Hi Marta, next project: a battery-driven flat-deck AGV for very heavy loads, 70 t of press dies, coils or weldments. The buyer is an integrator who fits each vehicle to one customer's plant. So the deck has to stay a plain platform, at least 3.5 x 2.8 m, that takes whatever fixture the site needs. Their people must reach the controls and anything they adjust with the vehicle standing on its wheels. Count on 20 a year.

At the first site, loads wait on stands that are 3.5 m clear inside, with the load's underside 620 mm above the floor. The vehicle drives under with at least 30 mm to spare, lifts the load at least 30 mm clear in under 40 s, and drives off. It has to go sideways, and turn on the spot within 5.5 m. Speed is 0.35 m/s loaded and 0.5 m/s empty, also loaded up a 3 % ramp, with a loaded emergency stop inside 0.3 m. Loads have stiff bases of 1.5 x 1.5 m or more and may sit 250 mm off the middle. The floor is oily indoor concrete with steps up to 10 mm, and the slab allows 7.5 t on any wheel. We need two hours of loaded driving on the level between charges. The site crane lifts 12 t and must be able to pick up the empty vehicle. People walk there, so it's ISO 3691-4.

Building one should cost us no more than about €240,000. We're a plate-work and machining shop. No machine here can take a finished frame of this size, and 20 a year won't pay for press tools or injection moulds.

## Design

**How many wheels the slab asks for**

I take 10 t for the vehicle, so 80 t or 785 kN stands on the floor. The slab allows 7.5 t, or 74 kN, on a wheel. Eight wheels would carry 98 kN each. Twelve carry 65 kN with the load dead centre, and a load off the middle adds about a third. So it is sixteen, at 49 kN each.

I pair them in eight twin-wheel modules, four a side. Each module swivels, so the vehicle can go any way. The wheels are 400 mm in diameter and 150 wide, 500 apart. A module sweeps a radius of √(325² + 200²) = 382 mm. With the modules 1,000 to 1,100 apart along the body and 2,250 across, that fits a body of 4,000 x 3,150 mm. Its corners are cut at 45 degrees, and on the spot it sweeps 4.9 m.

I size for a load 300 mm off the middle, a little more than asked. The worst corner then carries 196 + 67 = 263 kN, which is 66 kN a wheel and 132 kN a module.

**Sharing the load over a bad floor**

Each twin axle rocks 3 degrees either way on a pin, which lets its wheels differ by 26 mm in height. Above the pin is a lift. Eight screw jacks would each need a drive and would not share load over a step. Hydraulic rams do so if they share oil.

Three oil groups would never twist the frame, but the support triangle's edge would pass only about 500 mm from the middle. The off-centre load uses 260 mm of that, and a hard stop with a tall load uses more. I choose four groups, one a corner, on a rectangle of 2,100 x 2,250 mm. The price is that the frame resists when one corner's floor is off the plane. A pressure sensor in each group and three height sensors keep the deck level and the diagonals evenly loaded.

**Getting under 620 mm**

The deck travels at 600 mm, kneels to 580 and rises to 660. A ram standing below its slewing ring would put the deck near 700. So the ram's barrel rises through the turntable and the ring's 316 mm bore. Its oil swivel is sunk 26 mm into the head and ends 3 mm below the deck plate.

The bore is 125 mm. At 132 kN it needs 10.7 MPa, and the pump's relief valve is set at 13.5. Each ram takes 2.2 l/min at 3 mm/s, 18 in all, from a 20 l/min pump. Two 40 mm columns beside the barrel carry the swivel torque, and their washers end the stroke.

**Driving and steering with the same motors**

Loaded on the ramp, rolling drag (2 %) and slope ask 16 + 24 = 40 kN, or 490 N m a wheel. Steering asks more. I estimate the scrub of a pair at 2 x 0.5 x 49 kN x 37.5 mm = 1.8 kN m, plus 0.5 for rolling and something for the ring.

Eight steering motors with gearboxes would do it, but the price aim rules them out. Instead the two wheels of a module run at different speeds. A 12 N m servo motor through 105:1 at 90 % gives 1,130 N m at the wheel. That makes 2 x 5.65 kN x 0.25 m = 2.8 kN m of rated swivel torque, and twice that at peak.

Two motors of 260 mm in line with their hubs don't fit in the 350 mm between the tyres. They lie parallel to the axle, one ahead and one behind. Pinion and gear alone would put a motor's centre 105 mm from the axle, and its body would cut into the yoke. An idler moves it out to 216, where its side clears the column washers by 2 mm. A bought 42:1 planetary hub carries the wheel. Its press-on polyurethane tyre is rated at 75 kN.

**A frame that no machine can take**

The frame is S355 plate, laser-cut and welded: a 25 mm deck on two girders, with cross webs 452 mm deep. With the load on 1.5 m, bending across the vehicle is 392 kN x 0.75 m = 294 kN m. If the middle web, its flange and 1 m of deck took it all, the stress would be about 114 MPa.

The eight ring seats must be flat, yet I can't mill them after welding. They are milled loose and welded in. A resin bed is then poured round a levelled setting ring, which also guides the drilling of the bolt holes.

Process follows count. Gear cases and rims, 320 of each a year, and 160 barrels repay patterns, so they are sand cast in ductile iron. Yokes are flame-cut and bored, axle beams milled from block, and rocker pins, columns and plungers turned and ground from 42CrMo4. The skirts are 3 mm sheet from laser and press brake, hung on pegs and screwed from below. Recesses for buttons are printed in PA12, since moulds are out.

**Power, cables and stopping**

Two 51.2 V, 300 Ah packs in series feed eight dual drives, one beside each module. Wheels that reverse need only 90 degrees either way, so I switch off at 100 and stop at 103. That makes slip rings needless: each motor's cable winds round the barrel like a clock spring. The hose enters on the swivel axis.

Each motor has an 8 N m spring brake. Together they give 16 x 8 x 105 / 0.2 m = 67 kN. From 0.4 m/s, 80 t stop in 0.1 m on the level and 0.15 m down the ramp. Four laser scanners, one a side, look out under the skirt, and the stop circuit has two channels.

**Assembly and service**

The frame is welded upside down on its deck. Ram, turntable, ring, hose and cables are built and pressure-tested on the bench, then bolted up as one unit through holes in the turntable. Yoke, axle and wheels follow, then the trays and the skirt. The control box opens behind the front panel, with fuses, converter and computer beside it. The valve manifold lies behind the rear panel.

**Check against the brief**

- Payload 70 t: to be tested with ballast. By calculation a wheel's 66 kN stands against 75 for the tyre and 80 for the hub, the rams' 10.7 MPa against 13.5, and the middle web's 114 MPa against a yield of 345. That web's windows and weld fatigue, the deck plate between webs and the slewing rings are still to be worked out and proved.
- Deck of 3.5 x 2.8 m: met, 4.0 x 3.15 m, broken only by shallow weld grooves and four lifting pockets with flush lugs.
- Stands: width and height met. Over the side lamps it is 3,158 mm wide, and kneeling it has 40 mm to spare below the load. It leaves with the deck at 655 mm, which lifts the load 35 mm, less the tyres' squash and the frame's bend. These two may take 5 mm at most, which needs a sum before release; that lift is to be tested.
- Lift time: met, 27 s for the full 80 mm.
- Turning on the spot: met for space, 4.9 m. Sideways: met, with the modules at 90 degrees. The torque to swivel under full load is to be tested.
- Speed: met, 0.4 m/s loaded and 0.6 empty. The ramp needs 40 of 90 kN.
- Emergency stop: 0.23 m down the ramp with 0.2 s to react; to be tested, also on oil, where it asks a grip of 67 / 785 = 0.09.
- Wheel load: met on a flat floor, 6.7 t. Over steps it is to be tested; travel is barred above 12 MPa in any group, which with the axle's own weight is about 7.7 t a wheel, so for this slab the limit has to be set at 11.5 MPa.
- Steps of 10 mm: met within an axle and, at travel height, within a corner. Kneeling, the rams stand on their end stops and can't share, but the vehicle is then empty. Leaving the stands at 655 mm keeps 5 mm of stroke, enough for two rams to share a step. Between corners the frame's twist adds load; to be calculated for 10 mm, then to be tested.
- Two hours' driving: about 2.9 h from four fifths of the charge (240 Ah / 83 A, of which driving takes 76); to be tested.
- Crane: met for weight if spreader and slings stay under 2 t, 10 t estimated against 12. If two slings took it all, each lug would see 5 t on a 4.75 t shackle, so the lift needs an equalising spreader. The pocket floors under the lugs have yet to be calculated.
- Access on its wheels: met for controls and valves. Reach to scanners, limit switches and height sensors isn't shown and must be checked in the model.
- ISO 3691-4: to be tested, with the integrator's scanner fields on site.
- Cost: not costed, so the €240,000 stays open until the parts list is priced. Steering by the wheel motors, cast cases and rims, and the poured beds serve it.

Some weak spots stay open. Packs and trays leave downward, so they need stands or a pit, which the buyer has to confirm. With the load off the middle, swivelling on the spot draws on the motors' peak torque, and their heating is still to be worked out. At full lift the ram's guide bands are only 69 mm apart, so the vehicle creeps out of the stands and then lowers to 600 mm to travel; the bands' load in an emergency stop up there needs working out too. Towing means taking the side panels off and locking each module straight.

design.py (build123d, millimetres) builds the pieces and their assembly, and ends with product, the parts list, where each made piece names the folder of its shop programs. Its other words: bodies: what moves as one, the first standing still; joins: how the copies of a body hold; joints: a tree, each at 0 in the pose drawn; stops: copies that meet at the end of a range; couples: gears, screws, belts and cables; rolls: how it runs on the floor; cables: drawn only; order: each copy with the way it comes from, and how far; show: about six seconds of the product at work; along: threaded on before the wire is fixed; carries: the load of its use; yearly: how many are made in a year; spec: the ratings, loads, sizes and flows of such a product; drives: what moves each axis; tools: tool points with their payload. Part 1 of 5:

FILE: design.py
"""70 t flat-deck AGV: a welded steel frame on eight twin-wheel modules, each with swivel, hydraulic lift and rocker."""

import math

from build123d import *


# ---------------------------------------------------------------- body
LENGTH, WIDTH, HEIGHT = 4000, 3150, 600
CLEARANCE = 100  # floor to skirt
CORNER = 150  # cut at 45 degrees
SEAM_X = 1800  # end panels, end bands and end strips begin here
SEAM, BAND_SEAM, DECK_SEAM = 3, 1.5, 3  # between skirt panels, between bands; the bevel that the welds of the deck leave in sight
DECK_T, ROOT_FACE, WELD_BEVEL = 25, 2, 30  # both edges of a butt joint are bevelled from below, for a V of 60 degrees
BEVEL_H = DECK_T - DECK_SEAM - ROOT_FACE
UNDER = HEIGHT - DECK_T
CENTRE_STRIP, SIDE_SEAM = 200, 1275
BAND_H, BAND_T, BAND_R = 100, 5, 6
BAND_Z = HEIGHT - BAND_H
DECK_X, DECK_Y = LENGTH / 2 - BAND_T, WIDTH / 2 - BAND_T
PANEL_T, PANEL_R, PANEL_PITCH = 3, 3, 1200
PANEL_H = BAND_Z - CLEARANCE
PANEL_XS = (-PANEL_PITCH, 0, PANEL_PITCH)
FLANGE, FLANGE_HOLE, FOOT_SCREWS = 39, 28, (-40, 40)  # a panel hangs on its pegs and is screwed from below
SIDE_PEGS, END_PEGS, END_FLANGE = (-450, 450), (-1250, -400, 400, 1250), 2800
PEG_HEAD, PEG_SHOULDER, PEG_THREAD = (16, 3.8), (10, 4), (8, 11)  # DIN 923: diameter, length
PEG_SLOT, PEG_STEP, PEG_FLARE = 10.5, 2.5, 4
POCKET, POCKET_WALL, POCKET_R, POCKET_AT = 250, 8, 16, (1175, 1150)
POCKET_Z, POCKET_FLOOR = 499, 12
LUG_T, LUG_TOP, LUG_BASE, LUG_EYE, LUG_EYE_Z = 25, 170, 210, 32, 58  # for a 4.75 t shackle to RR-C-271: jaw 31.8, pin 22.2
SIDE_LAMP, SIDE_LAMP_Z = (80, 45), 175
CORNER_LAMP, CORNER_LAMP_Z = (90, 58), 548
LAMP_NECK = 20
CUP, CUP_DEPTH, CUP_WALL, STOP_Z = 90, 40, 3, 405
SLOTS, SLOT, SLOT_PITCH, SOUNDER_Z = 5, (10, 60), 20, 157
SIGN, SIGN_R, SIGN_Z = (105, 74), 8, 285  # the yellow-green plate under the stop button
SIGN_T = 2
KEY_SWITCH_Z, KEY_CORNER = SIGN_Z, 2
BUTTON_HOLE = 22.3  # IEC 60947-5-1
HAT_T, HAT_H, HAT_INSIDE, HAT_FOOT = 2, 50, 96, 22
SERVICE, SERVICE_AT, SERVICE_DEPTH, SERVICE_T = (240, 116), (1180, 390), 49, 4  # the service recess in the left skirt: width, height; x, z
SERVICE_LEG, SERVICE_SCREWS = 125, [(1415, 355), (1415, 425)]  # y, z on an outrigger
SERVICE_UNITS, SERVICE_BUTTONS = [(-65, 0), (15, 0)], [(78, -26), (78, 26)]  # isolator, charging socket; pendant socket, reset button
UNIT_NOSE, UNIT_FEET = 44, [(-22, -22), (22, 22)]

# ---------------------------------------------------------------- frame
WEB_T, FOOT_T, FOOT_W = 25, 20, 120
FOOT_Z = CLEARANCE + PANEL_T
WEB_Z = FOOT_Z + FOOT_T
WEB_H = UNDER - WEB_Z
GIRDER_Y, CROSS_XS, END_X = 675, (-1035, 0, 1035), 1935
BAY_Y = GIRDER_Y - WEB_T / 2
END_WEB_Y, OUTRIGGER_Y, FOOT_END = 1375, 1520, 12
BEAM_W, BEAM_H, BEAM_WALL, BEAM_R = 100, UNDER - BAND_Z, 8, 16
SIDE_BEAM, END_BEAM = 3680, 2830
LOOM_NOTCH, LOOM_NOTCH_R, LOOM_SCREWS = (130, 55), 15, [(-78, -28), (78, -28)]
BAY_WINDOW, BAY_WINDOW_AT = (280, 120), (240, 455)  # the post between two windows carries a load that stands in the middle
TRANSIT, TRANSIT_FEET = (340, 140), [(x, y) for x in (-157, 157) for y in (-50, 50)]
CHAIN_NOTCH, CHAIN_Z = (85, 150), 390
CLEAT, CLEAT_Y, CLEAT_FEET = (110, 170), 595, [(-42, -50), (-42, 50)]
END_WINDOW, END_WINDOW_Y, END_WINDOW_Z = (480, 280), 380, 325
TRUNK_HOLE, TRUNK_Z, LEAD_HOLE = 70, 430, 25
SERVICE_WINDOW, SERVICE_WINDOW_AT = (80, 130), (1125, 245)
SERVICE_TRANSIT, SERVICE_TRANSIT_FEET = (130, 170), [(x, y) for x in (-55, 55) for y in (-50, 50)]
SERVICE_WAYS = {"in": (-25, 40, 16), "out": (-25, 10, 16), "+": (0, -15, 14), "-": (0, -42, 14), "pilot": (25, 40, 6), "pendant": (25, 10, 8), "inlet": (25, -20, 8)}  # x, z, diameter
TOW_EYES = [(-1905, -35), (1905, -35)]  # M20 up through each girder's flange, for side-pull hoist rings of 3 t
STRAP_AT, STRAP_THREAD = (100, -35), 8  # an antistatic strap under each girder's flange, out of the wheels' reach and the scanners' sight
STRAP_W, STRAP_T, STRAP_R, STRAP_TAB, STRAP_TAIL = 25, 4, 20, (15, 35), 100  # its tab, before and behind the screw; its tail still lies on the floor at full lift

# ---------------------------------------------------------------- wheel module; +Y of a module points to the middle of the vehicle
STATION_XS, STATION_Y = (-1550, -550, 550, 1550), 1125
WHEEL_D, WHEEL_W, TRACK, TREAD, TREAD_R, TYRE_BAND = 400, 150, 500, 22, 10, 8
AXLE_Z = WHEEL_D / 2
SWIVEL_STOP = 103  # the limit switches act 3 degrees earlier
LIFT_DOWN, LIFT_UP = 20, 60
ROCK = 3
# seat and slewing ring
SEAT_W, SEAT_T, SEAT_BORE, SEAT_RECESS, SEAT_SLOT, SEAT_NOTCH = 480, 40, 310, 5, 60, (-100, 150, 322)
BED_T, BED_COLLAR, SLOT_BLOCK_Y, SLOT_PLAY, SLOT_PEG = 2, 4, 185, 0.3, (10, 6)
SEAT_Z = UNDER - SEAT_T
SEAT_OUT, SEAT_IN = DECK_Y - BEAM_W - STATION_Y, STATION_Y - GIRDER_Y - WEB_T / 2
RING_H, RING_STEP, RING_BORE, RING_RACE, RING_MODULE, RING_TEETH = 56, 8, 316, 398, 4, 120
RING_Z = SEAT_Z + SEAT_RECESS - BED_T - RING_H
RING_BOLTS, INNER_PCD, OUTER_PCD, RING_SINK, RING_THREAD = 12, 352, 438, 11, (24, 28)  # in the seat: tapped, drilled
RECESS_D = RING_RACE + 2 * BED_COLLAR
TABLE_D, TABLE_T, TABLE_PILOT, TABLE_FACE, TABLE_RECESS, DOG_D = 480, 35, 3, 390, 2, 560
HEAD_GROOVE, KEY_HOLE = (320, 380, 6), 25  # under the heads of the ring bolts: diameters, depth; for the bolts and their key
LOOM_SLOT, LOOM_SLOT_Y, LOOM_SLANT = (70, 30), 142, 45
TABLE_Z = RING_Z + TABLE_PILOT - TABLE_T
HANG_Z = TABLE_Z + TABLE_RECESS  # barrel and guide columns bear here
NOSE_ANGLE, NOSE_R, BLOCK_W, BLOCK_H, BLOCK_Y, BLOCK_BOLT_X = 3.5, 250, 128, 78, (290, 312), 52
BLOCK_Z = SEAT_Z - BLOCK_H
LOCK_BLOCK, LOCK_Y, LOCK_SCREW, LOCK_HOLE = (120, 56), -DOG_D / 2 - 5, (16, 65), (20, 24)  # width at the seat and at the end; size, length; diameter, depth
LOCK_Z = (TABLE_Z + RING_Z) / 2
SEAT_JIG = [(x, y) for x in (-200, 200) for y in (-300, 200)]  # holes that hold it on the mill and in the welding jig
BLOCK_THREAD, ENCODER_THREAD = (10, 26), (6, 14)  # size, depth
SWITCH_D, SWITCH_X, SWITCH_Y, SWITCH_Z = 12, 32, 280.5, (BLOCK_Z + RING_Z) / 2
ENCODER_TEETH, ENCODER_ANGLE, ENCODER_D, ENCODER_PILOT, ENCODER_PCD, ENCODER_H = 20, 66, 58, 36, 48, 34  # 58 mm clamping flange
ENCODER_R = RING_MODULE * (RING_TEETH + ENCODER_TEETH) / 2
ENCODER_PLATE_T, ENCODER_EARS, ENCODER_SHAFT = 3, ((62, -25), (62, 35)), 10
SENSE_FACE, SENSE_HUB, SENSE_Z, SENSE_SINK = 15, (24, 13), 495, (16, 7.5)
SENSE_KEY, SENSE_KEY_Z, SENSE_THREAD, SENSE_WASHER = (3, 14, 1.8), -21, (3, 10), (3.2, 14, 1.5)  # DIN 6885 key: width, length, depth in the shaft
SENSE_SHOULDER, SENSE_END = SENSE_Z + SENSE_FACE + SENSE_HUB[1] - SEAT_Z, SENSE_Z + SENSE_SINK[1] + 0.5 - SEAT_Z  # on the shaft, from the encoder's flange
# lift ram; heights count from its mouth, which is the gland's underside, and from the plunger's foot
RAM_D, ROD_D, ROD_PLAY, BAND_GAP = 125, 110, 0.04, 0.6  # ISO 3320 bore and rod; only the guide bands touch
PLUNGER_D, SEAL_LEAD, SPIGOT_PLAY = ROD_D - ROD_PLAY, 15, 0.05  # lead-ins for seals, in degrees
PLUNGER_L, PLUNGER_LEAD, PLUNGER_SPIGOT, PLUNGER_BOLT, PLUNGER_GRIP = 138, 4, (50, 8), 27, 20
PISTON_H, PISTON_SPIGOT, PISTON_GRIP, PISTON_SINK, PISTON_THREAD = 87, (70, 20), 27, 33, (20, 38)  # its bolt's head bears so far above the plunger, in a hole so wide; size, depth
SEAL_GROOVE, PISTON_GROOVE, ORING_GROOVE, ORING_CORD = (110, 6, 17), (122, 23, 48), (65, -11, -7), 3  # diameter, from, to; from the piston's shoulder
GLAND_T, GLAND_H, GLAND_SEAT, GLAND_PCD, GLAND_THREAD, GLAND_SINK = 14, 41, (128, 54), 144, (6, 16), (11, 7)  # the seat is wider than the bore, so the piston's seal passes the vent untouched
WIPER_GROOVE, BAND_GROOVE = (120, 3, 9), (113, 12, 37)  # in the gland: diameter, from, to
VENT_Z, VENT_ANGLE = 48, 30
BARREL_D, BARREL_HEAD, BARREL_FLANGE, BARREL_FLATS, BARREL_PCD, BARREL_BOLT_ANGLE = 160, 18, (250, 25), 164, 206, 55
WELL, WELL_BOSS, PISTON_DISH = (76, 56, 26), (96, 48, 37), (100, 52, 38)  # sunk in the head for the oil swivel; under it; clear of that: diameters, depth
OIL_ROOM, HEAD_ROOM, HEAD_FILLET = (130, 188, 194), 3, 8  # as cast above the honed bore: diameter, from, full from
SWIVEL_FLANGE, SWIVEL_SPIGOT, SWIVEL_PCD, SWIVEL_THREAD = (52, 8), (20, 3), 42, (5, 10)
SWIVEL_BODY, SWIVEL_STEM, SWIVEL_PORT, BURST_VALVE_L = (32, 13, 51), 16, (33, 39), 20  # diameter, from, to; the hose port's end and height
COLUMN_X, COLUMN_D, COLUMN_PLAY, COLUMN_TAPER, COLUMN_COLLAR, COLUMN_SPIGOT, COLUMN_PRESS = 123, 40, 0.1, (56, 66), (78, 12), (50, 5), 0.05
GUIDE_BUSH, STOP_WASHER = (44, 25), (52, 12)  # outside, length
G38, G38_PITCH, G38_DRILL = 16.66, 1.337, 15.25  # ISO 228 G3/8
UNION_THREAD, UNION_NUT, FERRULE, ADAPTOR_H, OIL_BORE = (16, 1.5, 11), (19, 9, 15), (19, 48), 20, 8  # ISO 8434-1 10L: diameter, pitch, length; flats, thread, height; diameter, end
# yoke and rocker
PIN_D, PIN_Z, PIN_SCREW_X, PIN_SCREW_HOLE = 60, 165, 80, (10.2, 14)
PLUG_THREAD, PLUG_WAY, GREASE_Z = (10, 1, 12), 9, -83  # diameter, pitch, depth; drill; from the pin
AXLE_W, AXLE_L, AXLE_CHAMFER, AXLE_TOP, AXLE_BOTTOM = 116, 190, 7, 75, 107  # top and bottom from the pin
BUSH_D, BUSH_L, BUSH_FLANGE, BUSH_PRESS = 70, 45, (85, 5), 0.07
YOKE_L, YOKE_W, YOKE_EARS, YOKE_FILLET, YOKE_R = 190, 140, 300, 10.5, 55
YOKE_GAP = AXLE_W + 2 * BUSH_FLANGE[1] + 0.4
YOKE_ROOF = round((AXLE_TOP + YOKE_W / 2 * math.sin(math.radians(ROCK))) / math.cos(math.radians(ROCK)), 2)  # the axle meets it at full rock
YOKE_TOP, YOKE_PAD, YOKE_RELIEF = 116, 48, 3  # the thrust pads of the cheeks end so far above the pin
PLUNGER_Z = PIN_Z + YOKE_TOP
BARREL_Z = PLUNGER_Z + LIFT_DOWN  # kneeling, the gland stands on the yoke
BARREL_DEPTH = PLUNGER_L + PISTON_H + HEAD_ROOM
BARREL_L = BARREL_DEPTH + BARREL_HEAD
WELL_Z, BOSS_Z = BARREL_L - WELL[2], BARREL_DEPTH - WELL_BOSS[2]  # both ends of the oil port, from the ram's mouth
SWIVEL_Z = BARREL_Z + WELL_Z + SWIVEL_PORT[1]  # the hose's axis
EAR_Z = YOKE_TOP - GUIDE_BUSH[1]  # underside of the yoke's ears, from the pin
COLUMN_Z = PIN_Z + EAR_Z - LIFT_UP  # the rocker pin goes in under it
COLUMN_L, COLUMN_RUN = HANG_Z - COLUMN_Z, BARREL_Z + 3 - COLUMN_Z
# wheel drive: Z runs outward along the axle, X toward the motor, Y down
MODULE, PINION_TEETH, IDLER_TEETH, GEAR_TEETH, GEAR_FACE, BACKLASH, HUB_RATIO = 3, 20, 37, 50, 20, 0.15, 42
IDLER_X = MODULE * (GEAR_TEETH + IDLER_TEETH) / 2
MOTOR_X = IDLER_X + MODULE * (IDLER_TEETH + PINION_TEETH) / 2
CASE_T, CASE_FLOOR, CASE_WALL, CASE_BOSS, CASE_END, CASE_BLEND, DRAFT = 65, 32, 22, 20, 144, 14, 1.5
CASE_FOOT, OIL_Z, FILLER_X = (124, 144), 48, 160
ROOM_IDLER, ROOM_PINION, PINION_HOLE = 124, 78, 72
GEAR_Z = 35
CASE_BOLTS = [(x, y) for x in (-40, 40) for y in (-20, 55)]
CASE_DOWELS, CASE_DOWEL_D = [(-40, 18), (40, 18)], 16
COVER_T, COVER_SCREWS = 6, [(MOTOR_X, -56), (MOTOR_X + 56, 0), (MOTOR_X, 56)]
IDLER_BEARING, IDLER_LIP, IDLER_BORE, IDLER_BOSS, IDLER_SHANK = (25, 52, 15), 2.5, 46, 32, 20  # 6205, with clearance C3 since both rings are pressed
IDLER_COLLAR, IDLER_GROOVE = (64, 4), (55, 2.15)  # diameter, height; DIN 472: diameter, width
IDLER_SEAT, PIN_SEAT, PIN_PRESS = IDLER_BEARING[1] - 0.015, IDLER_BEARING[0] + 0.01, IDLER_SHANK + 0.05  # M6, k5, u6
MOTOR_FLANGE, MOTOR_PILOT, MOTOR_PCD, MOTOR_L, MOTOR_EAR = 130, 110, 145, 260, 12  # 130 mm servo flange
SHAFT_D, PINION_HUB, KEY = 22, (40, 27), (6, 16, 3.5)  # DIN 6885 key: width, length, depth in the shaft
SHAFT_THREAD, SHAFT_WASHER, SCREW_ROOM = (8, 19), (28, 3), (34, 6)  # DIN 332 D; ISO 7094; under the drive gear
HUB_SPIGOT, HUB_FLANGE, HUB_PCD, HUB_HOLES, HUB_THREAD = (170, 14), (290, 20), 256, 10, 36
DRUM_PILOT, DRUM_FLANGE, WHEEL_PCD, WHEEL_BOLTS = 160, (230, 25), 196, 8
RIM_D, RIM_EDGE, RIM_ROOT, RIM_WEB, RIM_PAD, RIM_SHOULDER = WHEEL_D - 2 * (TREAD + TYRE_BAND), 10, 15, 20, 236, (350, 5)
RIM_PRESS, BAND_STRETCH = 0.5, 0.4  # with the band's bore 0.1 oversize, 7.8 MPa hold 125 kN against 43 kN of side scrub, and 93 kN with the band 25 K warmer
HUB_Z = AXLE_L / 2 + CASE_T + COVER_T
DRUM_Z = TRACK / 2 - RIM_WEB / 2

# ---------------------------------------------------------------- bays
TRAY_L, TRAY_W, TRAY_T, TRAY_R, TRAY_LIP, TRAY_LIP_L = 820, 1340, 8, 10, 60, 1200
TRAY_XS = (-1515, -517.5, 517.5, 1515)
TRAY_BOLTS = [(x, y) for x in (-330, 0, 330) for y in (-638, 638)]
TRAY_HOLE, TRAY_SLEEVE, TRAY_COLLAR, SLEEVE_FLANGE = 30, 18, (44, 4), 3  # the rubber collar is 5 thick when free
DRIVE_Z, DRIVE_FEET = CHAIN_Z, [(x, y) for x in (-120, 120) for y in (-100, 100)]
JUNCTION_Z, JUNCTION_FEET, JUNCTION_PORTS = 265, [(0, -102), (0, 102)], (-75, -45, -15, 15, 45, 75)
COMB_Y, LEAD_OFF, SILL_Z, LEAD_PITCH = 1000, 16, 135, 8  # the leads of the corners run so far off the end web, and side by side under its windows
POWER_D, MOTOR_D, HOSE_D, BUS_D, ENCODER_LEAD_D, LOGIC_D, SIGNAL_D = 16, 16, 14, 10, 7, 7, 5
LOOM_Z, SWITCH_LEAD_Z, MOTOR_LEAD_X, ENCODER_LEAD_X, ENCODER_LEAD_Z = 565, 531, 19, 50, SEAT_Z + 20
COIL_R, COIL_PITCH, BOW_Z = 115, 32.5, 390  # the motor cables, round the barrel and under the turntable
SCANNER_Z, SCANNER_FEET, SCANNER_PLUG, SCANNER_PLATE_T = 146, [(-38, 0), (38, 0)], (0, 30, 14), 4
SCANNER_REACH, SCANNER_ARM_W, SCANNER_EAR_ZS = 104, 40, (175, 200)
SIDE_SCANNER_Y, END_SCANNER_X = 1470, 1890  # outside the tyres, whichever way they stand
BATTERY, BATTERY_FEET = (560, 800, 260), [(x, y) for x in (-300, 300) for y in (-330, 330)]
PUMP_AT, PUMP_FEET, MOUNT_H = (190, 0), [(x, y) for x in (-125, 125) for y in (-140, 140)], 20
MANIFOLD, MANIFOLD_AT = (-28, 204, 196, 80), (-285, 0)  # from, to, width, height; the flow regulators stand on x = 0
GROUPS, MANIFOLD_ROW, VALVE_X, RELIEF_X, SENSOR_X, PORT_X, GALLERY_Z, FEED_Z, PORT_DEPTH = 4, 50, 42, 84, 124, 176, 54, 20, 15
VALVE_YS = [MANIFOLD_ROW * (i - (GROUPS - 1) / 2) for i in range(GROUPS)]  # rear right, front right, front left, rear left
PORT_FLOOR = FEED_Z + 2
MANIFOLD_BOLTS = [(x, s * MANIFOLD_ROW) for x in (21, 150) for s in (-1, 1)]
HOSE_PORTS, SENSOR_PORTS, SENSOR_H = [(PORT_X, y) for y in VALVE_YS], [(SENSOR_X, y) for y in VALVE_YS], 50
RAM_PORTS = (4, 0, 1, 5, 6, 2, 3, 7)  # module by module: 0 to 3 on top, 4 to 7 in the end face
VALVE_THREAD, VALVE_PITCH, VALVE_NOSE, VALVE_ROOM = 20, 1.5, 13, 36
SEAL_SEAT, NOSE_LEAD = (21.8, 2.4, 15), (16, 30)  # ISO 6149 seat for the O-ring: diameter, depth, angle; lead-in for the nose seal: diameter, angle
BUSBAR, BUSBAR_FEET, BUSBAR_TAPS, INSULATOR_H = (300, 30, 10), (-130, 130), range(-96, 97, 32), 35
BOX, BOX_T, BOX_FOOT, LID_T = (450, 250, 150), 4, 37, 2  # the control box: width, height, depth inside
BOX_SCREWS, LID_SCREWS = ([(s * (END_WINDOW[0] / 2 + 12), t * y) for s in (-1, 1) for t in (-1, 1)] for y in (50, 100))
ENTRY, ENTRY_WAYS, ENTRY_PITCH, ENTRY_HOLE = (426, 34), 19, 20, 12
ENTRY_XS = [ENTRY_PITCH * (i - ENTRY_WAYS // 2) for i in range(ENTRY_WAYS)]
BOARD, BOARD_R, BOARD_T, BOARD_POST = (180, 100), 3, 1.6, 12
BOARD_PLUGS = {"supply": (-62, 38), "contactor 1": (-42, 38), "contactor 2": (-22, 38), "shoes": (1, 38), "socket": (24, 38), "front": (56, 38), "brakes": (46, 26), "pilot": (72, 26), "rear": (60, 14), "pump": (63, -10),
               "safety": (-44, -38), "motion": (36, -38)}
BOARD_HOLES = [(x, y) for x in (-84, 84) for y in (-44, 44)] + [(18, 24), (-40, 24), (-20, -27), (50, -24), (62, 2)]
ENTRY_FEET, RAIL_L, RAIL_SCREWS = [(-204, 0), (204, 0)], 322, [(0, -43), (0, 103)]
FUSE_FEET, RELAY_FEET, CONTACTOR_FEET, RESISTOR_FEET = [(-62, 0), (62, 0)], [(0, -52), (0, 52)], [(0, -44), (0, 44)], [(-62, 0), (62, 0)]
CONVERTER_FEET, COMPUTER_FEET, IMU_FEET = [(x, y) for x in (-122, 122) for y in (-40, 40)], [(x, y) for x in (-45, 45) for y in (-110, 110)], [(-33, 0), (33, 0)]
PLUG_H = (7.7, 10.2)  # the board's plugs: for signals, for the supply
GUIDE_FEET, GUIDE_WINDOW, CHARGER_FEET, CHARGER_WINDOW = [(0, -36), (0, 36)], 36, [(x, y) for x in (-100, 100) for y in (-40, 40)], (170, 40)
SHOES = [(-62, 44, 100), (62, 44, 100), (-15, 22, 50), (15, 22, 50)]  # two for the current, two short pilots: x, width, length
# where the units stand on the control tray and on the pump tray; fuses, converter and computer lie next to the end web's open window, the bare bars far from it
FUSE_AT, RELAY_AT, RESISTOR_AT, CONVERTER_AT = Pos(335, -190) * Rot(Z=90), Pos(60, -280), Pos(-35, -530), Pos(200, -190) * Rot(Z=90)
FUSE_BLOCK_AT = [Pos(335, y) * Rot(Z=90) for y in (-345, -500)]  # behind the isolator, behind the plus bar
CONTACTOR_AT = [Pos(50, -420) * Rot(Z=180), Pos(-110, -420) * Rot(Z=180), Pos(210, 90), Pos(-170, 70) * Rot(Z=180), Pos(50, -120)]  # two in the drive supply; plus shoe, minus shoe, charging socket
BUSBAR_AT = [Pos(-200, -270), Pos(-200, -150)]  # plus, minus
CHARGER_AT, GUIDE_AT, PUMP_JUNCTION_AT = Pos(20, 0), Pos(358, 0), Pos(-200, 400) * Rot(Z=-90)
COMPUTER_AT, IMU_AT, AERIAL_AT = Pos(200, -470), Pos(-260, -500), Pos(-250, 420)
FRONT_HEIGHT_AT, REAR_HEIGHTS_AT, HEIGHT_SENSOR = (20, 300), [(-330, -540), (-330, 540)], (18, 60, 6)  # thread, length, stands out
# and in the control box
ENTRY_AT, RAIL_AT, BOARD_AT = Pos(0, -95), Pos(-54, 35) * Rot(Z=90), Pos(163, 22) * Rot(Z=-90)
RAIL_YS = {"Safety controller": -106, "Motion controller": 30, "Wireless client": 136}

COARSE = {3: 0.5, 4: 0.7, 5: 0.8, 6: 1, 8: 1.25, 10: 1.5, 12: 1.75, 16: 2, 20: 2.5}
CLEAR = {3: 3.4, 4: 4.5, 5: 5.5, 6: 6.6, 8: 9, 10: 11, 12: 13.5, 16: 17.5, 20: 22}
COUNTERBORE = 26  # for M16
TAP_DRILL = {3: 2.5, 4: 3.3, 5: 4.2, 6: 5, 8: 6.8, 10: 8.5, 12: 10.2, 16: 14, 20: 17.5}
CAP_HEAD = {3: (5.5, 2.5), 4: (7, 3), 5: (8.5, 4), 6: (10, 5), 8: (13, 6), 10: (16, 8), 12: (18, 10), 16: (24, 14), 20: (30, 17)}  # ISO 4762: head, key
UP = (Align.CENTER, Align.CENTER, Align.MIN)
DOWN = (Align.CENTER, Align.CENTER, Align.MAX)


# ================================================================ features
def polar(r, angle):
    return r * math.cos(math.radians(angle)), r * math.sin(math.radians(angle))


def bolt_circle(d, count, start=None):
    return [polar(d / 2, (180 / count if start is None else start) + 360 * i / count) for i in range(count)]


def facing(origin, z_dir, x_dir=None):
    return Plane(origin, x_dir=x_dir or ((0, 1, 0) if z_dir[0] else (1, 0, 0)), z_dir=z_dir)


def holes(plane, points, d, depth):
    """Round holes that go into the part from a plane."""
    with Locations(*[plane.location * Pos(p) for p in points]):
        Cylinder(d / 2, depth, align=DOWN, mode=Mode.SUBTRACT)


def blind_threads(plane, points, d, depth):
    """Blind metric threads, drilled three pitches deeper."""
    holes(plane, points, d, depth)
    holes(plane, points, TAP_DRILL[d], depth + 3 * COARSE[d])


def studs(plane, points, d, height):
    with Locations(*[plane.location * Pos(p) for p in points]):
        Cylinder(d / 2, height, align=UP)


def level(z):
    return Plane.XY.offset(z)


def underside(z=0):
    return Plane((0, 0, z), x_dir=(1, 0, 0), z_dir=(0, 0, -1))


def flipped(points):
    """The same points, as an underside plane counts them."""
    return [(x, -y) for x, y in points]


def section(points):
    """The half section of a turned piece, from (radius, z) points."""
    with BuildSketch(Plane.XZ) as s:
        with BuildLine():
            Polyline(*points, close=True)
        make_face()
    return s.sketch


def folded(points, t, r, plane):
    """The section of a bent sheet: points run along its middle, r is the inside radius."""
    path = [Vector(p) for p in points]
    ways = [(b - a).normalized() for a, b in zip(path, path[1:])]
    with BuildSketch(plane) as s:
        with BuildLine():
            ends = []
            for side in (1, -1):
                off = lambda way: Vector(-way.Y, way.X) * side * t / 2
                at = path[0] + off(ways[0])
                ends.append(at)
                for corner, a, b in zip(path[1:], ways, ways[1:]):
                    back = (r + t / 2) * math.tan(math.radians(a.get_angle(b)) / 2)
                    Line(at, corner - a * back + off(a))
                    at = corner + b * back + off(b)
                    TangentArc(corner - a * back + off(a), at, tangent=a)
                Line(at, path[-1] + off(ways[-1]))
                ends.append(path[-1] + off(ways[-1]))
            Line(ends[0], ends[2])
            Line(ends[1], ends[3])
        make_face()
    return s.sketch


def parallel_key(shaft, key):
    """A round-ended key along Z, standing out along X from the floor of its seat."""
    w, length, depth = key
    with BuildPart() as p:
        with BuildSketch(Plane.YZ.offset(shaft / 2 - depth)):
            SlotOverall(length, w, rotation=90)
        extrude(amount=w)
    return p.part


def keyway(shaft, key):
    """DIN 6885: the floor of the hub's keyway, from the axis."""
    return shaft / 2 + key[0] - key[2] + 0.3


def spur(module, teeth, plane=Plane.XY):
    """Hobbed 20 degree involute teeth with a gap on +X."""
    alpha, pitch, tip_round = math.radians(20), module * teeth / 2, 0.3 * module
    base, deep = pitch * math.cos(alpha), 1.25 * module - tip_round
    half_gap = math.pi * module / 4 + BACKLASH / 2
    side = half_gap - deep * math.tan(alpha) - tip_round / math.cos(alpha)

    def root(slope):
        run = deep * math.tan(slope)
        x, y = pitch - deep - tip_round * math.cos(slope), run + tip_round * math.sin(slope)
        return math.hypot(x, y), math.degrees(math.atan2(y, x) + (side - run) / pitch)

    def flank(r):
        angle = math.acos(base / r)
        return r, math.degrees(half_gap / pitch + math.tan(angle) - angle - math.tan(alpha) + alpha)

    half = [root(0), root(math.radians(42)), root(math.pi / 2 - alpha), flank(pitch), flank(pitch + module)]
    step = 360 / teeth
    tooth = [*half, (pitch + module, step / 2), *[(r, step - a) for r, a in half[::-1]], (half[0][0], step)]
    points = [polar(r, a + step * i) for i in range(teeth) for r, a in tooth]
    with BuildSketch(plane) as s:
        with BuildLine():
            for i in range(0, len(points), 2):
                ThreePointArc(points[i], points[i + 1], points[(i + 2) % len(points)])
        make_face()
    return s.sketch


# ================================================================ deck and frame: one weldment
def sides(x0, y0, x1, y1):
    """The edges of a rectangle, from the one at x0, each with the metal on its left."""
    corners = [(x0, y1), (x0, y0), (x1, y0), (x1, y1)]
    return list(zip(corners, corners[1:] + corners[:1]))


MAIN_W, SIDE_W = SIDE_SEAM - CENTRE_STRIP / 2, DECK_Y - SIDE_SEAM
BUTT_EDGES = {"Main plate": sides(-SEAM_X, 0, SEAM_X, MAIN_W), "Centre strip": sides(-SEAM_X, -CENTRE_STRIP / 2, SEAM_X, CENTRE_STRIP / 2),
              "Side strip": sides(-SEAM_X, 0, SEAM_X, SIDE_W)[:3], "End strip": sides(SEAM_X - LENGTH / 2, -DECK_Y, 0, DECK_Y)[:1]}


def weld_bevel(a, b):
    """What a butt weld takes off the lower edge from a to b."""
    along = Vector(b) - Vector(a)
    with BuildPart() as p:
        with BuildSketch(Plane(a, x_dir=(-along.Y, along.X, 0), z_dir=along)):
            Polygon((0, 0), (BEVEL_H * math.tan(math.radians(WELD_BEVEL)), 0), (0, BEVEL_H), align=None)
        extrude(amount=along.length)
    return p.part


def weld_bevels(name):
    for a, b in BUTT_EDGES[name]:
        add(weld_bevel(a, b), mode=Mode.SUBTRACT)


def make_main_plate():
    """Lies from the centre strip (y = 0) to the side strip, with a notch for each lifting pocket."""
    with BuildPart() as p:
        with BuildSketch():
            Rectangle(2 * SEAM_X, MAIN_W, align=(Align.CENTER, Align.MIN))
            with Locations(*[(s * POCKET_AT[0], MAIN_W) for s in (-1, 1)]):
                RectangleRounded(POCKET + 0.2, 2 * POCKET + 0.2, POCKET_R, mode=Mode.SUBTRACT)
        extrude(amount=DECK_T)
        weld_bevels("Main plate")
    return p.part


def make_centre_strip():
    with BuildPart() as p:
        Box(2 * SEAM_X, CENTRE_STRIP, DECK_T, align=UP)
        chamfer(p.edges().filter_by(Axis.X).group_by(Axis.Z)[-1], DECK_SEAM)
        weld_bevels("Centre strip")
    return p.part


def make_side_strip():
    with BuildPart() as p:
        Box(2 * SEAM_X, SIDE_W, DECK_T, align=(Align.CENTER, Align.MIN, Align.MIN))
        chamfer(p.edges().filter_by(Axis.X).group_by(Axis.Z)[-1].sort_by(Axis.Y)[0], DECK_SEAM)
        weld_bevels("Side strip")
    return p.part


def corner_path(inset, start):
    """Round one end of the body, inset from its outside; x counts from the end face."""
    slip = inset * math.tan(math.radians(22.5))
    half = [(start - LENGTH / 2, WIDTH / 2 - inset), (-CORNER - slip, WIDTH / 2 - inset), (-inset, WIDTH / 2 - CORNER - slip)]
    return flipped(half) + half[::-1]


def make_end_strip():
    with BuildPart() as p:
        with BuildSketch() as s:
            Polygon(*corner_path(BAND_T, SEAM_X), align=None)
            fillet([v for v in s.vertices() if v.X > -CORNER - BAND_T], BAND_R + 2)
        extrude(amount=DECK_T)
        chamfer(p.edges().filter_by(Axis.Y).group_by(Axis.Z)[-1].sort_by(Axis.X)[0], DECK_SEAM)
        weld_bevels("End strip")
    return p.part


def make_girder():
    """Drawn flat: x along the vehicle, y up from its lower edge."""
    window_x, window_z = SERVICE_WINDOW_AT
    with BuildPart() as p:
        with BuildSketch():
            Rectangle(2 * END_X, WEB_H, align=(Align.CENTER, Align.MIN))
            with Locations(*[(x, WEB_H) for x in STATION_XS]):
                RectangleRounded(LOOM_NOTCH[0], 2 * LOOM_NOTCH[1], LOOM_NOTCH_R, mode=Mode.SUBTRACT)
            with Locations(*[(s * DECK_X, WEB_H) for s in (-1, 1)]):
                Rectangle(2 * BEAM_W, 2 * BEAM_H, mode=Mode.SUBTRACT)
            with Locations((-window_x, window_z - WEB_Z)):
                RectangleRounded(*SERVICE_WINDOW, 25, mode=Mode.SUBTRACT)
        extrude(amount=WEB_T)
        holes(level(WEB_T), [(u - window_x, window_z - WEB_Z + v) for u, v in SERVICE_TRANSIT_FEET], 6, WEB_T)
        holes(level(WEB_T), [(END_SCANNER_X, z - WEB_Z) for z in SCANNER_EAR_ZS], 8, WEB_T)
        holes(level(WEB_T), [(x + u, DRIVE_Z - WEB_Z + v) for x in STATION_XS for u, v in DRIVE_FEET], 8, WEB_T)
        holes(level(WEB_T), [(x + u, WEB_H + v) for x in STATION_XS for u, v in LOOM_SCREWS], 6, WEB_T)
    return p.part


def make_bay_web():
    y, z = BAY_WINDOW_AT
    screws = [(y + u, z + v) for u, v in TRANSIT_FEET] + [(CLEAT_Y + u, CHAIN_Z + v) for u, v in CLEAT_FEET]
    with BuildPart() as p:
        with BuildSketch():
            Rectangle(2 * BAY_Y, WEB_H, align=(Align.CENTER, Align.MIN))
            with Locations(*[(s * y, z - WEB_Z) for s in (-1, 1)]):
                RectangleRounded(*BAY_WINDOW, 40, mode=Mode.SUBTRACT)
            with Locations(*[(s * BAY_Y, CHAIN_Z - WEB_Z) for s in (-1, 1)]):
                RectangleRounded(2 * CHAIN_NOTCH[0], CHAIN_NOTCH[1], 30, mode=Mode.SUBTRACT)
        extrude(amount=WEB_T)
        holes(level(WEB_T), [(s * u, v - WEB_Z) for s in (-1, 1) for u, v in screws], 6, WEB_T)
    return p.part


def make_outrigger():
    """From the girder (x = 0) out under the edge beam. All six are tapped for a scanner and for the service bracket."""
    root = GIRDER_Y + WEB_T / 2
    w = OUTRIGGER_Y - root
    with BuildPart() as p:
        with BuildSketch():
            Rectangle(w, WEB_H, align=Align.MIN)
            with Locations((DECK_Y - BEAM_W - root, WEB_H - BEAM_H)):
                Rectangle(BEAM_W, BEAM_H, align=Align.MIN, mode=Mode.SUBTRACT)
            with Locations((0.55 * w, 0.42 * WEB_H)):
                SlotOverall(0.45 * w, 0.4 * WEB_H, mode=Mode.SUBTRACT)
        extrude(amount=WEB_T)
        holes(level(WEB_T), [(y - root, z - WEB_Z) for y, z in (*SERVICE_SCREWS, *[(SIDE_SCANNER_Y, z) for z in SCANNER_EAR_ZS])], 8, WEB_T)
    return p.part


LEAD_HOLE_AT = (-GIRDER_Y - WEB_T / 2 - SCANNER_REACH, JUNCTION_Z + JUNCTION_PORTS[0])  # y, z: the end scanner's lead passes here


def make_end_web():
    """Its windows reach the end bays once the end panel is off; one takes the control box."""
    with BuildPart() as p:
        with BuildSketch():
            Rectangle(2 * END_WEB_Y, BAND_Z - WEB_Z, align=(Align.CENTER, Align.MIN))
            with Locations(*[(s * END_WINDOW_Y, END_WINDOW_Z - WEB_Z) for s in (-1, 1)]):
                RectangleRounded(*END_WINDOW, 50, mode=Mode.SUBTRACT)
            with Locations((0, TRUNK_Z - WEB_Z)):
                Circle(TRUNK_HOLE / 2, mode=Mode.SUBTRACT)
        extrude(amount=WEB_T)
        holes(level(WEB_T), [(y + u, JUNCTION_Z - WEB_Z + v) for y in (-COMB_Y, 0, COMB_Y) for u, v in JUNCTION_FEET], 6, WEB_T)
        holes(level(WEB_T), [(LEAD_HOLE_AT[0], LEAD_HOLE_AT[1] - WEB_Z)], LEAD_HOLE, WEB_T)
        holes(level(WEB_T), [(END_WINDOW_Y + u, END_WINDOW_Z - WEB_Z + v) for u, v in BOX_SCREWS + LID_SCREWS], 6, WEB_T)
    return p.part


def make_girder_flange():
    """+Y is the side of the bays."""
    with BuildPart() as p:
        Box(LENGTH - 2 * FOOT_END, FOOT_W, FOOT_T, align=UP)
        holes(level(FOOT_T), [(x + u, v + GIRDER_Y) for x in TRAY_XS for u, v in TRAY_BOLTS if v < 0], 10, FOOT_T)
        holes(level(FOOT_T), [(s * (LENGTH / 2 - FLANGE_HOLE), y) for s in (-1, 1) for y in FOOT_SCREWS], 8, FOOT_T)
        holes(level(FOOT_T), TOW_EYES, 20, FOOT_T)
        holes(level(FOOT_T), [STRAP_AT], STRAP_THREAD, FOOT_T)
    return p.part


def make_bay_flange():
    with BuildPart() as p:
        Box(FOOT_W, 2 * GIRDER_Y - FOOT_W, FOOT_T, align=UP)
    return p.part


def make_outrigger_flange():
    root = GIRDER_Y + FOOT_W / 2
    with BuildPart() as p:
        Box(FOOT_W, WIDTH / 2 - FOOT_END - root, FOOT_T, align=(Align.CENTER, Align.MIN, Align.MIN))
        holes(level(FOOT_T), [(x, WIDTH / 2 - FLANGE_HOLE - root) for x in FOOT_SCREWS], 8, FOOT_T)
    return p.part


def edge_beam(length, pegs):
    """Box section along X; +Y is outward."""
    with BuildPart() as p:
        with BuildSketch(Plane.YZ):
            RectangleRounded(BEAM_W, BEAM_H, BEAM_R)
            RectangleRounded(BEAM_W - 2 * BEAM_WALL, BEAM_H - 2 * BEAM_WALL, BEAM_R - BEAM_WALL, mode=Mode.SUBTRACT)
        extrude(amount=length / 2, both=True)
        holes(level(BEAM_WALL - BEAM_H / 2), [(x, BEAM_W / 2 + BAND_T - FLANGE_HOLE) for x in pegs], 8, BEAM_WALL)
    return p.part


def make_side_beam():
    return edge_beam(SIDE_BEAM, [x + u for x in PANEL_XS for u in SIDE_PEGS])


def make_end_beam():
    return edge_beam(END_BEAM, END_PEGS)


def make_side_band():
    with BuildPart() as p:
        Box(2 * SEAM_X - BAND_SEAM, BAND_H, BAND_T, align=(Align.CENTER, Align.MIN, Align.MIN))
    return p.part


def corner_face(side, z=0):
    """The outside of a cut corner, for pieces that count x from the end face."""
    return Plane((-CORNER / 2, side * (WIDTH - CORNER) / 2, z), x_dir=(-side, 1, 0), z_dir=(1, side, 0))


def make_end_band():
    with BuildPart() as p:
        extrude(folded(corner_path(BAND_T / 2, SEAM_X + BAND_SEAM / 2), BAND_T, BAND_R, Plane.XY), BAND_H, dir=(0, 0, 1))
        for side in (-1, 1):
            holes(corner_face(side, CORNER_LAMP_Z - BAND_Z), [(0, 0)], LAMP_NECK + 0.5, BAND_T)
    return p.part


def make_pocket_wall():
    with BuildPart() as p:
        with BuildSketch():
            RectangleRounded(POCKET, POCKET, POCKET_R)
            RectangleRounded(POCKET - 2 * POCKET_WALL, POCKET - 2 * POCKET_WALL, POCKET_R - POCKET_WALL, mode=Mode.SUBTRACT)
        extrude(amount=HEIGHT - POCKET_Z)
    return p.part


def make_pocket_floor():
    with BuildPart() as p:
        with BuildSketch():
            RectangleRounded(POCKET, POCKET, POCKET_R)
            with Locations((0, POCKET / 3)):
                Circle(8, mode=Mode.SUBTRACT)  # drain
        extrude(amount=POCKET_FLOOR)
    return p.part


def make_lifting_lug():
    h = HEIGHT - POCKET_Z
    with BuildPart() as p:
        with BuildSketch() as s:
            Polygon((-LUG_BASE / 2, 0), (LUG_BASE / 2, 0), (LUG_TOP / 2, h), (-LUG_TOP / 2, h), align=None)
            fillet(s.vertices().group_by(Axis.Y)[-1], 10)
            with Locations((0, LUG_EYE_Z)):
                Circle(LUG_EYE / 2, mode=Mode.SUBTRACT)
        extrude(amount=LUG_T)
    return p.part


ENCODER_AT = polar(ENCODER_R, ENCODER_ANGLE)
ENCODER_PLATE_SCREWS = [(ENCODER_AT[0] + x, ENCODER_AT[1] + y) for x, y in ENCODER_EARS]
BLOCK_BOLTS, SLOT_PEG_AT = [(s * BLOCK_BOLT_X, sum(BLOCK_Y) / 2) for s in (-1, 1)], (0, sum(BLOCK_Y) / 2)


def seat_slot():
    with BuildSketch() as s:
        Rectangle(SEAT_SLOT, SEAT_IN, align=(Align.CENTER, Align.MIN))
    return s.sketch


def make_seat():
    """Carries a slewing ring under the deck. Cables and hose leave through its slot."""
    left, right, start = SEAT_NOTCH
    with BuildPart() as p:
        with BuildSketch():
            with Locations((0, -SEAT_OUT)):
                Rectangle(SEAT_W, SEAT_OUT + SEAT_IN, align=(Align.CENTER, Align.MIN))
            Circle(SEAT_BORE / 2, mode=Mode.SUBTRACT)
            add(seat_slot(), mode=Mode.SUBTRACT)
            with Locations((left, start)):
                Rectangle(right - left, SEAT_IN, align=Align.MIN, mode=Mode.SUBTRACT)
            with Locations((ENCODER_AT[0], ENCODER_AT[1] + 50)):
                SlotCenterToCenter(100, ENCODER_D + 6, rotation=90, mode=Mode.SUBTRACT)
        extrude(amount=SEAT_T)
        holes(underside(), [(0, 0)], RECESS_D, SEAT_RECESS)
        for d, depth in zip((16, TAP_DRILL[16]), RING_THREAD):
            holes(underside(SEAT_RECESS), bolt_circle(INNER_PCD, RING_BOLTS), d, depth)
        holes(level(SEAT_T), SEAT_JIG, CLEAR[6], SEAT_T)
        blind_threads(underside(), flipped(BLOCK_BOLTS), *BLOCK_THREAD)
        blind_threads(underside(), flipped(ENCODER_PLATE_SCREWS), *ENCODER_THREAD)
    return p.part


def make_ring_bed():
    """Poured once the frame is welded, round a ground setting ring that is levelled to the deck and is the jig for the bolt holes too.
    Its face and its collar are the slewing ring's register: flat and round, however the seat has pulled."""
    with BuildPart() as p:
        with BuildSketch(level(BED_T)):
            Circle(RECESS_D / 2)
            Circle(RING_BORE / 2, mode=Mode.SUBTRACT)
            add(seat_slot(), mode=Mode.SUBTRACT)
        extrude(amount=-SEAT_RECESS)
        holes(level(0), [(0, 0)], RING_RACE, SEAT_RECESS)
        holes(level(BED_T), bolt_circle(INNER_PCD, RING_BOLTS), CLEAR[16], BED_T)
    return p.part


def make_slot_block():
    """Its three open channels keep motor cables and hose off the cut edges. A peg in the stop block holds it; without that it slides out along the slot. The deck is z = 0."""
    ways = [(HOSE_D, 0, SWIVEL_Z), (MOTOR_D, MOTOR_LEAD_X, LOOM_Z), (MOTOR_D, -MOTOR_LEAD_X, LOOM_Z - COIL_PITCH / 2)]
    (front, back), w, (peg, h) = BLOCK_Y, SEAT_SLOT - 2 * SLOT_PLAY, SLOT_PEG
    with BuildPart() as p:
        for y, z in ((SLOT_BLOCK_Y, RING_Z + RING_H + SLOT_PLAY), (front, SEAT_Z)):
            with Locations((0, y, -SLOT_PLAY)):
                Box(w, back - y, UNDER - SLOT_PLAY - z, align=(Align.CENTER, Align.MIN, Align.MAX))
        studs(underside(SEAT_Z - UNDER), flipped([SLOT_PEG_AT]), peg - SLOT_PLAY, h - 1)
        chamfer(p.edges().sort_by(Axis.Z)[0], 1)
        with BuildSketch(Plane.XZ):
            for d, x, z in ways:
                SlotCenterPoint((x, 0), (x, z - UNDER), d)
        extrude(amount=-back, mode=Mode.SUBTRACT)
        for d, x, z in ways:
            with Locations(facing((x, SLOT_BLOCK_Y, z - UNDER), (0, 1, 0))):
                Cone(d / 2 + 1.2, d / 2 - 1, 10, align=UP, mode=Mode.SUBTRACT)
    return p.part


def make_lock_block():
    """Hangs under the seat's outer end; its screw is the origin. For towing the screw goes into the turntable, and the module stays straight."""
    root, end = LOCK_BLOCK
    half = [(end / 2, TABLE_Z - LOCK_Z - 4), (root / 2, SEAT_Z - LOCK_Z)]
    with BuildPart() as p:
        with BuildSketch() as s:
            Polygon(*half, *[(-x, y) for x, y in half[::-1]], align=None)
            fillet(s.vertices().group_by(Axis.Y)[0], 12)
        extrude(amount=WEB_T)
        holes(level(WEB_T), [(0, 0)], LOCK_SCREW[0], WEB_T)
    return p.part


# ================================================================ skirt
def skirt_channel(length):
    """Along X; the outside is z = 0, the lower edge y = 0, and both flanges stand toward +Z."""
    m = PANEL_T / 2
    with BuildPart() as p:
        extrude(folded([(m, FLANGE), (m, m), (PANEL_H - m, m), (PANEL_H - m, FLANGE)], PANEL_T, PANEL_R, Plane.YZ), length / 2, both=True)
    return p.part


def peg_slots(plane, xs):
    """Open bayonet slots in an upper flange, whose outside is y = 0: the panel is pushed home, then aside, and hangs behind a nib."""
    r = PEG_SLOT / 2
    with BuildSketch(plane) as s:
        with Locations(*[(x - PEG_STEP / 2, FLANGE_HOLE) for x in xs]):
            SlotCenterToCenter(PEG_STEP, PEG_SLOT)
        with Locations(*[(x - PEG_STEP, FLANGE_HOLE) for x in xs]):
            Polygon((r, 0), (r, FLANGE - FLANGE_HOLE - 2), (r + 2, FLANGE - FLANGE_HOLE), (-r - PEG_FLARE, FLANGE - FLANGE_HOLE), (-r, 0), align=None)
    return s.sketch


def side_panel(service):
    foot_xs = (CROSS_XS[0] + PANEL_PITCH, 0, CROSS_XS[2] - PANEL_PITCH)
    with BuildPart() as p:
        add(skirt_channel(PANEL_PITCH - SEAM))
        holes(level(PANEL_T), [(0, SIDE_LAMP_Z - CLEARANCE)], LAMP_NECK + 0.5, PANEL_T)
        holes(Plane.XZ, [(x + u, FLANGE_HOLE) for x in foot_xs for u in FOOT_SCREWS], CLEAR[8], PANEL_T)
        extrude(peg_slots(Plane.XZ.offset(-PANEL_H), SIDE_PEGS), PANEL_T, dir=(0, -1, 0), mode=Mode.SUBTRACT)
        if service:
            with BuildSketch():
                with Locations((SERVICE_AT[0] - PANEL_PITCH, SERVICE_AT[1] - CLEARANCE)):
                    RectangleRounded(*[v - 2 * CUP_WALL for v in SERVICE], 5)
            extrude(amount=PANEL_T, mode=Mode.SUBTRACT)
    return p.part


def make_side_panel():
    return side_panel(False)


def make_service_panel():
    return side_panel(True)

def end_panel(key_switch):
    """Wraps both corners; the end face is x = 0, the lower edge z = 0."""
    bend = PANEL_T + PANEL_R
    with BuildPart() as p:
        extrude(folded(corner_path(PANEL_T / 2, SEAM_X + SEAM / 2), PANEL_T, PANEL_R, Plane.XY), PANEL_H, dir=(0, 0, 1))
        with Locations((0, 0, 0), (0, 0, PANEL_H)):
            Box(2 * bend, END_FLANGE, 2 * bend, mode=Mode.SUBTRACT)
            with Locations(*[(0, s * (END_FLANGE + PANEL_T) / 2) for s in (-1, 1)]):
                Box(2 * bend, PANEL_T, 2 * bend + PANEL_T, mode=Mode.SUBTRACT)  # bend relief
        add(facing((0, 0, 0), (-1, 0, 0), (0, -1, 0)) * skirt_channel(END_FLANGE))
        extrude(peg_slots(facing((0, 0, PANEL_H), (0, 0, 1), (0, 1, 0)), END_PEGS), PANEL_T, dir=(0, 0, -1), mode=Mode.SUBTRACT)
        holes(level(PANEL_T), [(-FLANGE_HOLE, s * GIRDER_Y + y) for s in (-1, 1) for y in FOOT_SCREWS], CLEAR[8], PANEL_T)
        for side in (-1, 1):
            with BuildSketch(corner_face(side, STOP_Z - CLEARANCE)):
                RectangleRounded(CUP + 0.6, CUP + 0.6, 3)
            with BuildSketch(corner_face(side, SOUNDER_Z - CLEARANCE)):
                with GridLocations(SLOT_PITCH, 0, SLOTS, 1):
                    RectangleRounded(*SLOT, 2)
            extrude(amount=-PANEL_T, mode=Mode.SUBTRACT)
        if key_switch:
            holes(corner_face(-1, KEY_SWITCH_Z - CLEARANCE), [(0, 0)], BUTTON_HOLE, PANEL_T)
    return p.part


def make_front_panel():
    return end_panel(False)


def make_rear_panel():
    return end_panel(True)


def make_corner_bracket():
    """A hat behind the corner, for the stop button or the sounder. Its feet lie on z = 0, its crown toward -Z."""
    x, m, deep = (HAT_INSIDE + HAT_T) / 2, HAT_T / 2, CUP_DEPTH - PANEL_T
    half = [(x + HAT_FOOT, -m), (x, -m), (x, -deep - m)]
    with BuildPart() as p:
        extrude(folded(half + [(-u, v) for u, v in half[::-1]], HAT_T, HAT_T, Plane.XZ), HAT_H / 2, both=True)
        holes(level(-deep), [(0, 0)], BUTTON_HOLE, HAT_T)
    return p.part


def cup(size, depth, r):
    """Its mouth is z = 0."""
    with BuildPart() as p:
        with BuildSketch():
            RectangleRounded(*size, r + 1)
        extrude(amount=-depth)
        with BuildSketch():
            RectangleRounded(*[v - 2 * CUP_WALL for v in size], r)
        extrude(amount=CUP_WALL - depth, mode=Mode.SUBTRACT)
    return p.part


def make_stop_cup():
    with BuildPart() as p:
        add(cup((CUP, CUP), CUP_DEPTH, 2))
        holes(level(0), [(0, 0)], BUTTON_HOLE, CUP_DEPTH)
    return p.part


def make_stop_sign():
    """The yellow-green plate under a stop button, bonded to the coated panel."""
    with BuildPart() as p:
        with BuildSketch():
            RectangleRounded(*SIGN, SIGN_R)
        extrude(amount=SIGN_T)
    return p.part


# The service recess is drawn as seen from inside: +Z is inward, and the bracket's face is z = 0
SERVICE_UNIT_SCREWS = [(x + u, y + v) for x, y in SERVICE_UNITS for u, v in UNIT_FEET]


def service_holes(plane, depth):
    for points, d in ((SERVICE_UNITS, UNIT_NOSE + 1), (SERVICE_UNIT_SCREWS, CLEAR[6]), (SERVICE_BUTTONS, BUTTON_HOLE)):
        holes(plane, points, d, depth)


def make_service_cup():
    """Shuts the gap from the bracket to the skirt, which comes off in front of it."""
    depth = SERVICE_DEPTH - PANEL_T - 1
    with BuildPart() as p:
        add(underside(-depth) * cup(SERVICE, depth, 5))
        service_holes(level(0), CUP_WALL)
    return p.part


def make_service_bracket():
    (w, h), m, web = SERVICE, SERVICE_T / 2, CROSS_XS[2] + WEB_T / 2 - SERVICE_AT[0]
    with BuildPart() as p:
        extrude(folded([(web + m, SERVICE_LEG), (web + m, m), (w / 2, m)], SERVICE_T, SERVICE_T, Plane.XZ), h / 2, both=True)
        service_holes(level(SERVICE_T), SERVICE_T)
        holes(Plane.YZ.offset(web + SERVICE_T), [(z - SERVICE_AT[1], WIDTH / 2 - SERVICE_DEPTH - y) for y, z in SERVICE_SCREWS], CLEAR[8], SERVICE_T)
    return p.part


def make_panel_peg():
    """DIN 923; its shoulder bears on z = 0."""
    (head, k), (shoulder, h), (d, length) = PEG_HEAD, PEG_SHOULDER, PEG_THREAD
    with BuildPart() as p:
        revolve(section([(0, -length), (d / 2 - 0.5, -length), (d / 2, 0.5 - length), (d / 2, 0), (shoulder / 2, 0), (shoulder / 2, h), (head / 2, h), (head / 2, h + k - 1), (head / 2 - 1, h + k), (0, h + k)]), Axis.Z)
        with Locations((0, 0, h + k)):
            Box(head, 2, k / 2, align=DOWN, mode=Mode.SUBTRACT)
    return p.part


# ================================================================ swivel
def make_ring_inner():
    r, bore, mid = RING_RACE / 2 - 0.05, RING_BORE / 2, RING_H / 2
    with BuildPart() as p:
        revolve(section([(bore, RING_STEP), (r, RING_STEP), (r, mid - 9), (r + 8, mid), (r, mid + 9), (r, RING_H - 1), (r - 1, RING_H), (bore, RING_H)]), Axis.Z)
        holes(level(RING_H), bolt_circle(INNER_PCD, RING_BOLTS), CLEAR[16], RING_H)
        holes(level(RING_STEP + RING_SINK), bolt_circle(INNER_PCD, RING_BOLTS), COUNTERBORE, RING_SINK)
    return p.part


def make_ring_outer():
    """Geared ring, with a tooth on +X."""
    r, mid, pitch, h = RING_RACE / 2 + 0.05, RING_H / 2, RING_MODULE * RING_TEETH / 2, RING_H - RING_STEP
    root, tip, step = pitch - 1.25 * RING_MODULE, pitch + RING_MODULE, 360 / RING_TEETH
    flank = [(root, -0.385), (tip, -0.122), (tip, 0.122), (root, 0.385)]
    with BuildPart() as p:
        with BuildSketch():
            Polygon(*[polar(radius, step * (i + part)) for i in range(RING_TEETH) for radius, part in flank], align=None)
        extrude(amount=h)
        revolve(section([(0, 0), (r, 0), (r, mid - 9), (r + 8, mid), (r, mid + 9), (r, h), (0, h)]), Axis.Z, mode=Mode.SUBTRACT)
        holes(underside(), bolt_circle(OUTER_PCD, RING_BOLTS), 16, 32)
    return p.part


BARREL_BOLTS = [polar(BARREL_PCD / 2, turn + s * BARREL_BOLT_ANGLE) for turn in (0, 180) for s in (-1, 1)]
COLUMNS_AT, KEY_HOLES = [(s * COLUMN_X, 0) for s in (-1, 1)], bolt_circle(INNER_PCD, RING_BOLTS)


def make_turntable():
    """A pilot centres the geared ring on its machined face. The wide sector is the dog for the limit switches, the stop and the lock screw.
    A hole lies under each ring bolt, so that ring, ram, hose and cables go in and come out as one unit."""
    half, (inside, outside, depth), seat = 180 - SWIVEL_STOP - NOSE_ANGLE, HEAD_GROOVE, TABLE_T - TABLE_PILOT
    with BuildPart() as p:
        with BuildSketch():
            with BuildLine():
                ThreePointArc(polar(DOG_D / 2, -90 - half), polar(DOG_D / 2, -90), polar(DOG_D / 2, -90 + half))
                Polyline(polar(DOG_D / 2, -90 + half), (0, 0), polar(DOG_D / 2, -90 - half))
            make_face()
            Circle(TABLE_D / 2)
        extrude(amount=seat)
        studs(level(seat), [(0, 0)], RING_RACE, TABLE_PILOT)
        chamfer(p.edges().group_by(Axis.Z)[-1], 0.5)
        add(Pos(Z=TABLE_T - depth) * ring(inside, outside, depth), mode=Mode.SUBTRACT)
        holes(underside(), [(0, 0)], TABLE_FACE, TABLE_RECESS)
        holes(level(TABLE_T), [(0, 0)], BARREL_D, TABLE_T)
        chamfer([e for e in p.edges().filter_by(GeomType.CIRCLE) if abs(e.radius - BARREL_D / 2) < 0.01], 1)
        with BuildSketch():
            with Locations(*[(0, s * LOOM_SLOT_Y) for s in (-1, 1)]):
                SlotOverall(*LOOM_SLOT)
        extrude(amount=TABLE_T, mode=Mode.SUBTRACT)
        holes(underside(TABLE_RECESS), COLUMNS_AT, COLUMN_SPIGOT[0], COLUMN_SPIGOT[1] + 0.5)
        holes(level(TABLE_T), bolt_circle(OUTER_PCD, RING_BOLTS), CLEAR[16], TABLE_T)
        holes(level(TABLE_T), BARREL_BOLTS + COLUMNS_AT, 20, TABLE_T)
        holes(level(TABLE_T), KEY_HOLES, KEY_HOLE, TABLE_T)
        holes(Plane.XZ.offset(DOG_D / 2), [(0, LOCK_Z - TABLE_Z)], *LOCK_HOLE)
    return p.part


def make_turntable_grommet():
    """Split, and squeezed into its slot up to its collar at z = 0; it leads the cable down at a slant."""
    with BuildPart() as p:
        for more, height in ((0.6, TABLE_RECESS - TABLE_T), (3, 2)):
            with BuildSketch():
                SlotOverall(*[v + more for v in LOOM_SLOT])
            extrude(amount=height)
        with Locations((0, 0, -TABLE_T / 2)):
            Cylinder(MOTOR_D / 2, 3 * TABLE_T, rotation=(0, 90 + LOOM_SLANT, 0), mode=Mode.SUBTRACT)
    return p.part


def make_stop_block():
    """Bridges the seat's slot. Its nose stops the dog both ways, and its bar holds the two limit switches."""
    front, back = BLOCK_Y
    h, (tip_x, tip_y), root_x = BLOCK_H, polar(NOSE_R, 90 - NOSE_ANGLE), front * math.tan(math.radians(NOSE_ANGLE))
    half = [(tip_x, tip_y), (root_x, front), (BLOCK_W / 2, front), (BLOCK_W / 2, back)]
    with BuildPart() as p:
        with BuildSketch() as s:
            Polygon(*half, *[(-x, y) for x, y in half[::-1]], align=None)
            fillet([v for v in s.vertices() if abs(abs(v.X) - root_x) < 0.01], 8.5)
        extrude(amount=h)
        holes(level(h), BLOCK_BOLTS, CLEAR[10], h)
        holes(level(h), [SLOT_PEG_AT], *SLOT_PEG)
        holes(Plane.XZ.offset(-SWITCH_Y), [(s * SWITCH_X, SWITCH_Z - BLOCK_Z) for s in (-1, 1)], SWITCH_D, back - SWITCH_Y)
    return p.part


def make_limit_switch():
    """M12 x 1 barrel; the sensing face is z = 0."""
    with BuildPart() as p:
        revolve(section([(0, 0), (5.5, 0), (6, 0.5), (6, 50), (4, 50), (4, 58), (0, 58)]), Axis.Z)
    return p.part


def make_encoder_plate():
    with BuildPart() as p:
        with BuildSketch() as s:
            Circle(ENCODER_D / 2 + 3)
            with Locations((ENCODER_EARS[0][0] / 2 + 10, 5)):
                RectangleRounded(ENCODER_EARS[0][0], 80, 10)
            Circle(ENCODER_PILOT / 2 + 0.1, mode=Mode.SUBTRACT)
        extrude(amount=ENCODER_PLATE_T)
        holes(level(ENCODER_PLATE_T), bolt_circle(ENCODER_PCD, 3), CLEAR[4], ENCODER_PLATE_T)
        holes(level(ENCODER_PLATE_T), ENCODER_EARS, CLEAR[6], ENCODER_PLATE_T)
    return p.part
